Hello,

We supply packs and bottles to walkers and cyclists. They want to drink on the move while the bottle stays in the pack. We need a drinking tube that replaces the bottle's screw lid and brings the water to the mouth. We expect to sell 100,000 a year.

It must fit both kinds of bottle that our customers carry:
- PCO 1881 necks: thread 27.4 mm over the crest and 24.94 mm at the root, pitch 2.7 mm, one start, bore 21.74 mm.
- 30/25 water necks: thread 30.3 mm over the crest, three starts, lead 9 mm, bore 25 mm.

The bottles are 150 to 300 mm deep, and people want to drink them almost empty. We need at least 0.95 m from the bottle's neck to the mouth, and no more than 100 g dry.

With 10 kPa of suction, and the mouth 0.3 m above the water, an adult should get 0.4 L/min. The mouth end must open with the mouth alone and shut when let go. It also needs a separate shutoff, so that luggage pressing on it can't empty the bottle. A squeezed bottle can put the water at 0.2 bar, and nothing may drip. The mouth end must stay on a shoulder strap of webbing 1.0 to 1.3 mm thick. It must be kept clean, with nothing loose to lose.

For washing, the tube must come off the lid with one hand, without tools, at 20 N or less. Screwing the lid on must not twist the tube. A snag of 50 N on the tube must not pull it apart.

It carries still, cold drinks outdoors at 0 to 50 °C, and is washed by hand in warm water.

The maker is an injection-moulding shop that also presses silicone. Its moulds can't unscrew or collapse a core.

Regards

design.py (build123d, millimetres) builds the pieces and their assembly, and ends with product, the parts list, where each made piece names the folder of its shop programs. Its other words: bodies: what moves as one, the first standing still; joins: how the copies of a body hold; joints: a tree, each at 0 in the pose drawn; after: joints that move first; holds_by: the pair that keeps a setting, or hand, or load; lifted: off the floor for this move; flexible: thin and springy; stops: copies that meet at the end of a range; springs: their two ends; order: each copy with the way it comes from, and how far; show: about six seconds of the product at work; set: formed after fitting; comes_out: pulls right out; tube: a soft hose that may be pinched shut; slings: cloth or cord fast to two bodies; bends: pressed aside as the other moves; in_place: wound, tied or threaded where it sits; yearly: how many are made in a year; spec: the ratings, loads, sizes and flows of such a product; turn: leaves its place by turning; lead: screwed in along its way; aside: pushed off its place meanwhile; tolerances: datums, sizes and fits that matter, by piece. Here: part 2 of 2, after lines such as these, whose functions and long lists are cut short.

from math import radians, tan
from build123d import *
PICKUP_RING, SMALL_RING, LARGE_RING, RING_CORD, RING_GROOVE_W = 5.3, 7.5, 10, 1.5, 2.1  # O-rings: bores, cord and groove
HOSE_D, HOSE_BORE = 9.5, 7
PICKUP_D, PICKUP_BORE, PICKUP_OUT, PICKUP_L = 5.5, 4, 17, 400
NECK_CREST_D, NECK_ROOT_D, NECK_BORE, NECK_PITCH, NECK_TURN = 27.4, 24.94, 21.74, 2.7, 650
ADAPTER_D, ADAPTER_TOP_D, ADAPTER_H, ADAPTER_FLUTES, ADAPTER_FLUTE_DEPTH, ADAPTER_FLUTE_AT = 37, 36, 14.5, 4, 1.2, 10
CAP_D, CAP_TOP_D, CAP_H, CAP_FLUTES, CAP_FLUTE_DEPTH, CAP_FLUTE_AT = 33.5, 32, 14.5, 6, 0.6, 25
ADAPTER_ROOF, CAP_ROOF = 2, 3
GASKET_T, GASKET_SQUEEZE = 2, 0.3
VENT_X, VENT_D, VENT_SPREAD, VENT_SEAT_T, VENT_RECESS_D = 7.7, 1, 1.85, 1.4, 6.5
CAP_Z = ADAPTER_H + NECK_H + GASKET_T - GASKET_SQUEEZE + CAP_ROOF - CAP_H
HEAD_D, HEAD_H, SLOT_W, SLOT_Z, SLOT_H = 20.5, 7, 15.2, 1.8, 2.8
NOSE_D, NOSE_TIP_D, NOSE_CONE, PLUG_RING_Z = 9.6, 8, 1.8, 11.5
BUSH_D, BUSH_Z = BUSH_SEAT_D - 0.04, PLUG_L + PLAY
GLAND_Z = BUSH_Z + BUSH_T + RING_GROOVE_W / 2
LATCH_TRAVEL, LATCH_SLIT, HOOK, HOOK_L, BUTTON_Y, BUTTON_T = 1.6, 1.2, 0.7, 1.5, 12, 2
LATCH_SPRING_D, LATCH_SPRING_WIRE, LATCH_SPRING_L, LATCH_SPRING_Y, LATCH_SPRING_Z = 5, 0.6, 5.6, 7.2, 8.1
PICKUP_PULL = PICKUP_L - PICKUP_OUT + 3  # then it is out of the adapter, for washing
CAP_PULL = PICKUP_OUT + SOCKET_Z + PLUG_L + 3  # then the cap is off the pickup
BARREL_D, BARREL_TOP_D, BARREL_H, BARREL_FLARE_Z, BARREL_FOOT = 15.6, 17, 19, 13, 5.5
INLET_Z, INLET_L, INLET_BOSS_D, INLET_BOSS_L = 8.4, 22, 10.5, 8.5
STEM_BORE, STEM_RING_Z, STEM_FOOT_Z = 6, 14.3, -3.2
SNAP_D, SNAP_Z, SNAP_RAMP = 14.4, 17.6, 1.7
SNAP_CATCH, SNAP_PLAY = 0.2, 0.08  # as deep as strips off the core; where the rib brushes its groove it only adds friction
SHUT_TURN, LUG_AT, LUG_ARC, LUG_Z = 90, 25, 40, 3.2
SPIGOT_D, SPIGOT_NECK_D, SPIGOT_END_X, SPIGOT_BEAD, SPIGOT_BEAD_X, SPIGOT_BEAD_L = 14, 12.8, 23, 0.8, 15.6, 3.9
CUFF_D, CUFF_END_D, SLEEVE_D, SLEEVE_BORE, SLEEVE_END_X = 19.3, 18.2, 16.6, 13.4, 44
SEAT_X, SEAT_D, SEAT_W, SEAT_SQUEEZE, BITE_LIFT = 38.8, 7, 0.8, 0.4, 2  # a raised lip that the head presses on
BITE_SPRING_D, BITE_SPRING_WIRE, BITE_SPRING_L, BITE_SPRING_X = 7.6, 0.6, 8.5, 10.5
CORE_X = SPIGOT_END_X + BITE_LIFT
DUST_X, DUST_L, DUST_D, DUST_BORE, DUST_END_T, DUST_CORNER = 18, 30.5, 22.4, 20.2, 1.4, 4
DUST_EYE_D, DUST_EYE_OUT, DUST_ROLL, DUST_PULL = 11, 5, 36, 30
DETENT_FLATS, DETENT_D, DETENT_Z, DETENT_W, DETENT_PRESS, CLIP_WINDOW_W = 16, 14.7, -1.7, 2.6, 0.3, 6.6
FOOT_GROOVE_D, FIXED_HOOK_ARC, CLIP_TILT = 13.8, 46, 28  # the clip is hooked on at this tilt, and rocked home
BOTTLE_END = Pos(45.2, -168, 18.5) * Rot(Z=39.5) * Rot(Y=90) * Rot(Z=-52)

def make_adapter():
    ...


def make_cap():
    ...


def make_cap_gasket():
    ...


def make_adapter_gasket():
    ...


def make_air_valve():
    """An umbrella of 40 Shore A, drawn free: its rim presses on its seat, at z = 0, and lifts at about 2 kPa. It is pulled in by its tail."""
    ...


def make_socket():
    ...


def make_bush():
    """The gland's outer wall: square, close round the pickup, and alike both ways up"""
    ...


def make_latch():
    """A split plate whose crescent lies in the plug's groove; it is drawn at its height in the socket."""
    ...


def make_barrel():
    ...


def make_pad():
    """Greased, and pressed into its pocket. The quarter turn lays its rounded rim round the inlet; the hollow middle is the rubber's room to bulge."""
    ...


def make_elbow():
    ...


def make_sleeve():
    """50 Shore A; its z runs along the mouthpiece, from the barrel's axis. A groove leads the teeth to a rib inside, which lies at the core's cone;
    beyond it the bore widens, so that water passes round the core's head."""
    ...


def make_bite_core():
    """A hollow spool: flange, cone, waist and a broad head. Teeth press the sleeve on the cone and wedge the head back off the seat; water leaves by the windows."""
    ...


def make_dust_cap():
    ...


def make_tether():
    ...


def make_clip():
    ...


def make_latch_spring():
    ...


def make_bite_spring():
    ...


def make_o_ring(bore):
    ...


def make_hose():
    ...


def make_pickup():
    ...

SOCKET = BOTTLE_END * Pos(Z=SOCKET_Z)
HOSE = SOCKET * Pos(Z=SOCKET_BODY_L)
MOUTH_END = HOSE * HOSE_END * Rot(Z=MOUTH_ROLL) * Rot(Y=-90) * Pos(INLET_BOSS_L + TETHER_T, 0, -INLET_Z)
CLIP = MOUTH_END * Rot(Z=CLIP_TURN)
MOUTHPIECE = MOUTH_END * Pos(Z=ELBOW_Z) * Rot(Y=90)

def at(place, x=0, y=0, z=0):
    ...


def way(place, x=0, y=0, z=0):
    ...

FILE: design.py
if __name__ == "__main__":
    assembly = Compound(children=[
        HOSE * make_hose(),  # Hose-1
        BOTTLE_END * Pos(Z=-PICKUP_OUT) * make_pickup(),  # Pickup-1
        BOTTLE_END * make_adapter(),  # Adapter-1
        BOTTLE_END * Pos(Z=ADAPTER_H - ADAPTER_ROOF - GASKET_T) * make_adapter_gasket(),  # Adapter gasket-1
        BOTTLE_END * Pos(Z=CAP_Z) * make_cap(),  # Cap-1
        BOTTLE_END * Pos(Z=CAP_Z + CAP_H - CAP_ROOF - GASKET_T) * make_cap_gasket(),  # Cap gasket-1
        BOTTLE_END * Pos(VENT_X, 0, CAP_Z + CAP_H - VENT_SEAT_T) * make_air_valve(),  # Air valve-1
        SOCKET * Pos(Z=PLUG_RING_Z) * make_o_ring(SMALL_RING),  # Small O-ring-1
        SOCKET * make_socket(),  # Socket-1
        SOCKET * Pos(Z=GLAND_Z) * make_o_ring(PICKUP_RING),  # Pickup O-ring-1
        SOCKET * Pos(Z=BUSH_Z) * make_bush(),  # Gland bush-1
        SOCKET * make_latch(),  # Latch-1
        SOCKET * Pos(0, LATCH_SPRING_Y, LATCH_SPRING_Z) * Rot(X=-90) * make_latch_spring(),  # Latch spring-1
        MOUTH_END * make_barrel(),  # Barrel-1
        MOUTH_END * make_elbow(),  # Elbow-1
        MOUTH_END * Pos(Z=STEM_RING_Z) * make_o_ring(LARGE_RING),  # Large O-ring-1
        MOUTH_END * Pos(Z=INLET_Z) * make_pad(),  # Shutoff pad-1
        CLIP * make_clip(),  # Clip-1
        MOUTHPIECE * make_sleeve(),  # Bite sleeve-1
        MOUTHPIECE * Pos(Z=CORE_X) * Rot(Z=90) * make_bite_core(),  # Bite core-1
        MOUTHPIECE * Pos(Z=BITE_SPRING_X) * make_bite_spring(),  # Bite spring-1
        MOUTHPIECE * Pos(Z=DUST_X) * Rot(Z=DUST_ROLL) * make_dust_cap(),  # Dust cap-1
        MOUTH_END * make_tether(),  # Tether-1
    ])

OFF_HOSE, DOWN_BARREL, TO_MOUTH = way(SOCKET, z=-1), way(MOUTH_END, z=-1), way(MOUTHPIECE, z=1)
BLUE, RED, MILKY = "#1496eb plastic", "#d21e2d plastic", "#e6e6eb rubber"
WATER = {"of": "water", "bar": 0.2, "in": at(BOTTLE_END, z=6 - PICKUP_OUT), "out": at(MOUTHPIECE, z=SLEEVE_END_X - 1), "bore": PICKUP_BORE}
DRINKING = {"shutoff": 0, "bite": BITE_LIFT, "dust cap": DUST_PULL}
product = {
    "name": "Drinking tube for bottles",
    "yearly": 100000,
    # the PP of adapter, gland bush and barrel is an impact copolymer, tough in frost; that of cap and dust cap is a clarified impact copolymer
    # the hose is a hydrolysis-resistant polyether TPU, for cold drinks; hand wash only, in warm water
    "pieces": {
        "Hose": {"folder": "hose", "material": "TPU", "finish": "#82b4f5 clear", "tube": HOSE_D, "flexible": True, "set": True},
        "Pickup": {"folder": "pickup", "material": "LDPE", "finish": "#e8e2e2 plastic", "flexible": True},
        "Adapter": {"folder": "adapter", "material": "PP", "finish": RED},
        "Adapter gasket": {"folder": "adapter_gasket", "material": "silicone", "finish": MILKY},
        "Cap": {"folder": "cap", "material": "PP", "finish": "translucent #3c9bd7 plastic"},
        "Cap gasket": {"folder": "cap_gasket", "material": "silicone", "finish": MILKY},
        "Air valve": {"folder": "air_valve", "material": "silicone", "finish": MILKY},
        "Small O-ring": {"bought": f"ORING {SMALL_RING}x{RING_CORD}", "material": "silicone"},
        "Socket": {"folder": "socket", "material": "acetal (POM)", "finish": BLUE},
        "Pickup O-ring": {"bought": f"ORING {PICKUP_RING}x{RING_CORD}", "material": "silicone"},
        "Gland bush": {"folder": "bush", "material": "PP", "finish": BLUE},
        "Latch": {"folder": "latch", "material": "acetal (POM)", "finish": RED},
        "Latch spring": {"folder": "latch_spring", "material": "stainless steel 304", "finish": "stainless steel"},
        "Barrel": {"folder": "barrel", "material": "PP", "finish": BLUE},
        "Elbow": {"folder": "elbow", "material": "acetal (POM)", "finish": BLUE},
        "Large O-ring": {"bought": f"ORING {LARGE_RING}x{RING_CORD}", "material": "silicone"},
        "Shutoff pad": {"folder": "pad", "material": "silicone", "finish": MILKY},
        "Clip": {"folder": "clip", "material": "acetal (POM)", "finish": "#f53c28 plastic", "flexible": True},
        "Bite sleeve": {"folder": "sleeve", "material": "silicone", "finish": "#78bee6 clear"},
        "Bite core": {"folder": "bite_core", "material": "acetal (POM)", "finish": RED},
        "Bite spring": {"folder": "bite_spring", "material": "stainless steel 304", "finish": "stainless steel"},
        "Dust cap": {"folder": "dust_cap", "material": "PP", "finish": "#46aae6 clear"},
        "Tether": {"folder": "tether", "material": "silicone", "finish": MILKY},
    },
    "bodies": {
        "frame": ["Hose-1", "Socket-1", "Pickup O-ring-1", "Gland bush-1", "Barrel-1", "Latch spring-1"],
        "latch": ["Latch-1"],
        "cap": ["Cap-1", "Cap gasket-1", "Air valve-1", "Small O-ring-1"],
        "adapter": ["Adapter-1", "Adapter gasket-1"],
        "pickup": ["Pickup-1"],
        # the tether hangs between the barrel's barb and the dust cap, and bends as the elbow turns
        "elbow": ["Elbow-1", "Large O-ring-1", "Shutoff pad-1", "Bite sleeve-1", "Bite spring-1", "Tether-1"],
        "core": ["Bite core-1"],
        "dust cap": ["Dust cap-1"],
        "clip": ["Clip-1"],
    },
    "joins": [["Hose-1", "Socket-1", "press"], ["Hose-1", "Barrel-1", "press"],  # stretched over barbs
              ["Cap gasket-1", "Cap-1", "press"], ["Adapter gasket-1", "Adapter-1", "press"], ["Shutoff pad-1", "Elbow-1", "press"],
              ["Pickup O-ring-1", "Socket-1", "press"],
              ["Air valve-1", "Cap-1", "snap"], ["Bite sleeve-1", "Elbow-1", "snap"], ["Gland bush-1", "Socket-1", "snap"],
              # these snaps only keep the pieces together, and leave them free on their joints
              ["Latch-1", "Socket-1", "snap"], ["Elbow-1", "Barrel-1", "snap"], ["Clip-1", "Barrel-1", "snap"], ["Bite core-1", "Elbow-1", "snap"]],
    "joints": [
        {"name": "button", "type": "slide", "on": "frame", "moves": "latch", "at": at(SOCKET, z=SLOT_Z + SLOT_H / 2),
         "axis": way(SOCKET, y=-1), "range": [0, LATCH_TRAVEL]},
        # the latch holds the plug in; the O-ring's friction only steadies the swivel
        {"name": "coupling", "type": "turn-slide", "on": "frame", "moves": "cap", "at": at(SOCKET), "axis": OFF_HOSE,
         "range": {"slide": [0, CAP_PULL], "turn": [0, 360]}, "after": {"button": LATCH_TRAVEL},
         "comes_out": True, "holds_by": ["Small O-ring-1", "Socket-1"], "lifted": True},
        # no hard stop: the hand sets how far the gasket is squeezed
        {"name": "adapter", "type": "screw", "on": "cap", "moves": "adapter", "at": at(BOTTLE_END), "axis": OFF_HOSE, "pitch": NECK_PITCH,
         "range": [0, 1080], "comes_out": True, "holds_by": ["Adapter-1", "Cap gasket-1"]},
        # the pickup is a plain tube: its O-ring holds it at any depth, and it pulls right out for washing; it straightens as it leaves the hose
        {"name": "pickup", "type": "slide", "on": "frame", "moves": "pickup", "at": at(SOCKET), "axis": OFF_HOSE,
         "range": [0, PICKUP_PULL], "comes_out": True, "holds_by": ["Pickup-1", "Pickup O-ring-1"]},
        {"name": "shutoff", "type": "hinge", "on": "frame", "moves": "elbow", "at": at(MOUTH_END, z=INLET_Z), "axis": DOWN_BARREL,
         "range": [0, SHUT_TURN], "holds_by": ["Large O-ring-1", "Barrel-1"]},
        # teeth move the core by squeezing the soft sleeve onto its cone, and the soft seat follows its head a little way
        {"name": "bite", "type": "slide", "on": "elbow", "moves": "core", "at": at(MOUTHPIECE, z=CORE_X),
         "axis": way(MOUTHPIECE, z=-1), "range": [0, BITE_LIFT]},
        {"name": "dust cap", "type": "slide", "on": "elbow", "moves": "dust cap", "at": at(MOUTHPIECE, z=DUST_X), "axis": TO_MOUTH,
         "range": [0, DUST_PULL], "comes_out": True, "holds_by": ["Dust cap-1", "Bite sleeve-1"]},
        {"name": "clip", "type": "hinge", "on": "frame", "moves": "clip", "at": at(MOUTH_END, z=DETENT_Z),
         "axis": DOWN_BARREL, "holds_by": ["Clip-1", "Barrel-1"], "lifted": True},
    ],
    "stops": [{"joint": "button", "at": 0, "between": ["Latch-1", "Socket-1"]}, {"joint": "button", "at": LATCH_TRAVEL, "between": ["Latch-1", "Socket-1"]},
              {"joint": "shutoff", "at": 0, "between": ["Elbow-1", "Barrel-1"]}, {"joint": "shutoff", "at": SHUT_TURN, "between": ["Elbow-1", "Barrel-1"]},
              {"joint": "bite", "at": 0, "between": ["Bite core-1", "Bite sleeve-1"]},
              {"joint": "bite", "at": BITE_LIFT, "between": ["Bite core-1", "Elbow-1"]}],
    "springs": [{"copy": "Latch spring-1", "from": ["frame", at(SOCKET, 0, LATCH_SPRING_Y, LATCH_SPRING_Z)],
                 "to": ["latch", at(SOCKET, 0, LATCH_SPRING_Y + LATCH_SPRING_L, LATCH_SPRING_Z)]},
                {"copy": "Bite spring-1", "from": ["elbow", at(MOUTHPIECE, z=BITE_SPRING_X)], "to": ["core", at(MOUTHPIECE, z=BITE_SPRING_X + BITE_SPRING_L)]}],
    "slings": [["Tether-1", "frame", "dust cap"]],
    "bends": [["Pickup-1", "Hose-1"], ["Pickup-1", "Socket-1"]],  # the hose curves the pickup, and the socket's barb straightens it

    "order": [
        {"put": ["Socket-1"]},
        {"put": ["Pickup O-ring-1"], "from": OFF_HOSE, "travel": 25},
        {"put": ["Gland bush-1"], "from": OFF_HOSE, "travel": 25},
        {"put": ["Latch spring-1"], "from": way(SOCKET, y=1), "travel": 10},
        {"put": ["Latch-1"], "from": way(SOCKET, y=1), "travel": 25},
        {"put": ["Pickup-1"], "from": OFF_HOSE, "travel": PICKUP_L},  # it feeds straight through gland and barb
        {"put": ["Hose-1"], "in_place": "threaded"},  # over the pickup and on to the barb
        {"group": "stem", "steps": [{"put": ["Elbow-1"]}, {"put": ["Large O-ring-1"], "from": DOWN_BARREL, "travel": 25},
                                    {"put": ["Shutoff pad-1"], "from": way(MOUTH_END, y=-1), "travel": 10}]},
        {"group": "mouth", "steps": [
            {"put": ["Barrel-1"]},
            {"put": ["@stem"], "from": way(MOUTH_END, z=1), "travel": 30},
            {"put": ["Clip-1"], "from": DOWN_BARREL, "travel": 10,  # fixed hook first; then only the spring hook snaps over the foot
             "turn": {"at": at(CLIP, 0, -FOOT_GROOVE_D / 2, DETENT_Z + DETENT_W / 2), "axis": way(CLIP, x=-1), "angle": CLIP_TILT}},
            {"put": ["Bite spring-1"], "from": TO_MOUTH, "travel": 15},
            {"put": ["Bite core-1"], "from": TO_MOUTH, "travel": 10},
            {"put": ["Bite sleeve-1"], "from": TO_MOUTH, "travel": 35},
            {"put": ["Dust cap-1"], "from": TO_MOUTH, "travel": DUST_PULL},
            {"put": ["Tether-1"], "in_place": "threaded"}]},  # its rings are stretched over the barb and the dust cap
        {"put": ["@mouth"], "from": way(MOUTH_END, x=1), "travel": 20},
        {"group": "lid", "steps": [{"put": ["Cap-1"]}, {"put": ["Air valve-1"], "from": OFF_HOSE, "travel": 20},
                                   {"put": ["Cap gasket-1"], "from": OFF_HOSE, "travel": 15},
                                   {"put": ["Small O-ring-1"], "from": way(SOCKET, z=1), "travel": 10}]},
        {"put": ["@lid"], "from": OFF_HOSE, "travel": CAP_PULL, "aside": {"Latch-1": way(SOCKET, y=-LATCH_TRAVEL)}},
        {"group": "wide", "steps": [{"put": ["Adapter-1"]}, {"put": ["Adapter gasket-1"], "from": OFF_HOSE, "travel": 15}]},
        {"put": ["@wide"], "from": OFF_HOSE, "travel": 45, "lead": NECK_PITCH, "at": at(BOTTLE_END)},
    ],
    "show": [{"move": {"shutoff": SHUT_TURN}, "seconds": 1}, {"move": {"shutoff": 0}, "seconds": 0.8},
             {"move": {"dust cap": DUST_PULL}, "seconds": 0.8}, {"move": {"bite": BITE_LIFT}, "seconds": 0.5}, {"move": {"bite": 0}, "seconds": 0.4},
             {"move": {"dust cap": 0, "button": LATCH_TRAVEL}, "seconds": 0.7}, {"move": {"coupling.slide": CAP_PULL}, "seconds": 0.8},
             {"move": {"coupling.slide": 0}, "seconds": 0.7}, {"move": {"button": 0}, "seconds": 0.3}],
    "tolerances": {  # the shallow snap that keeps the elbow in the barrel
        "Barrel": {"datums": [[0, BARREL_TOP_D / 2 - 0.6, BARREL_H]],
                   "features": [{"at": [0, 0, SNAP_Z + 0.45], "d": SNAP_D - 2 * SNAP_CATCH, "size": [-0.06, 0.06]}]},
        "Elbow": {"datums": [[0, -STEM_BORE / 2 - 1.5, STEM_FOOT_Z]],
                  "features": [{"at": [0, 0, SNAP_Z - 0.15], "d": SNAP_D, "size": [-0.06, 0.06]}]},
    },
    "spec": {
        "grams": 90,
        "use": "outdoor",
        "loads": [{"joint": "button", "newtons": 20}, {"joint": "shutoff", "newton_metres": 1.4}, {"in": "Barrel-1", "bar": 0.2},
                  {"on": "Cap-1", "newtons": 50, "way": OFF_HOSE, "at": at(BOTTLE_END, z=CAP_Z + CAP_H)},
                  {"on": "Elbow-1", "newtons": 50, "way": TO_MOUTH, "at": at(MOUTHPIECE, z=SPIGOT_BEAD_X)}],
        "flows": [WATER | {"open": DRINKING, "shut": DRINKING | {"shutoff": SHUT_TURN}}, WATER | {"open": DRINKING, "shut": DRINKING | {"bite": 0}}],
    },
}
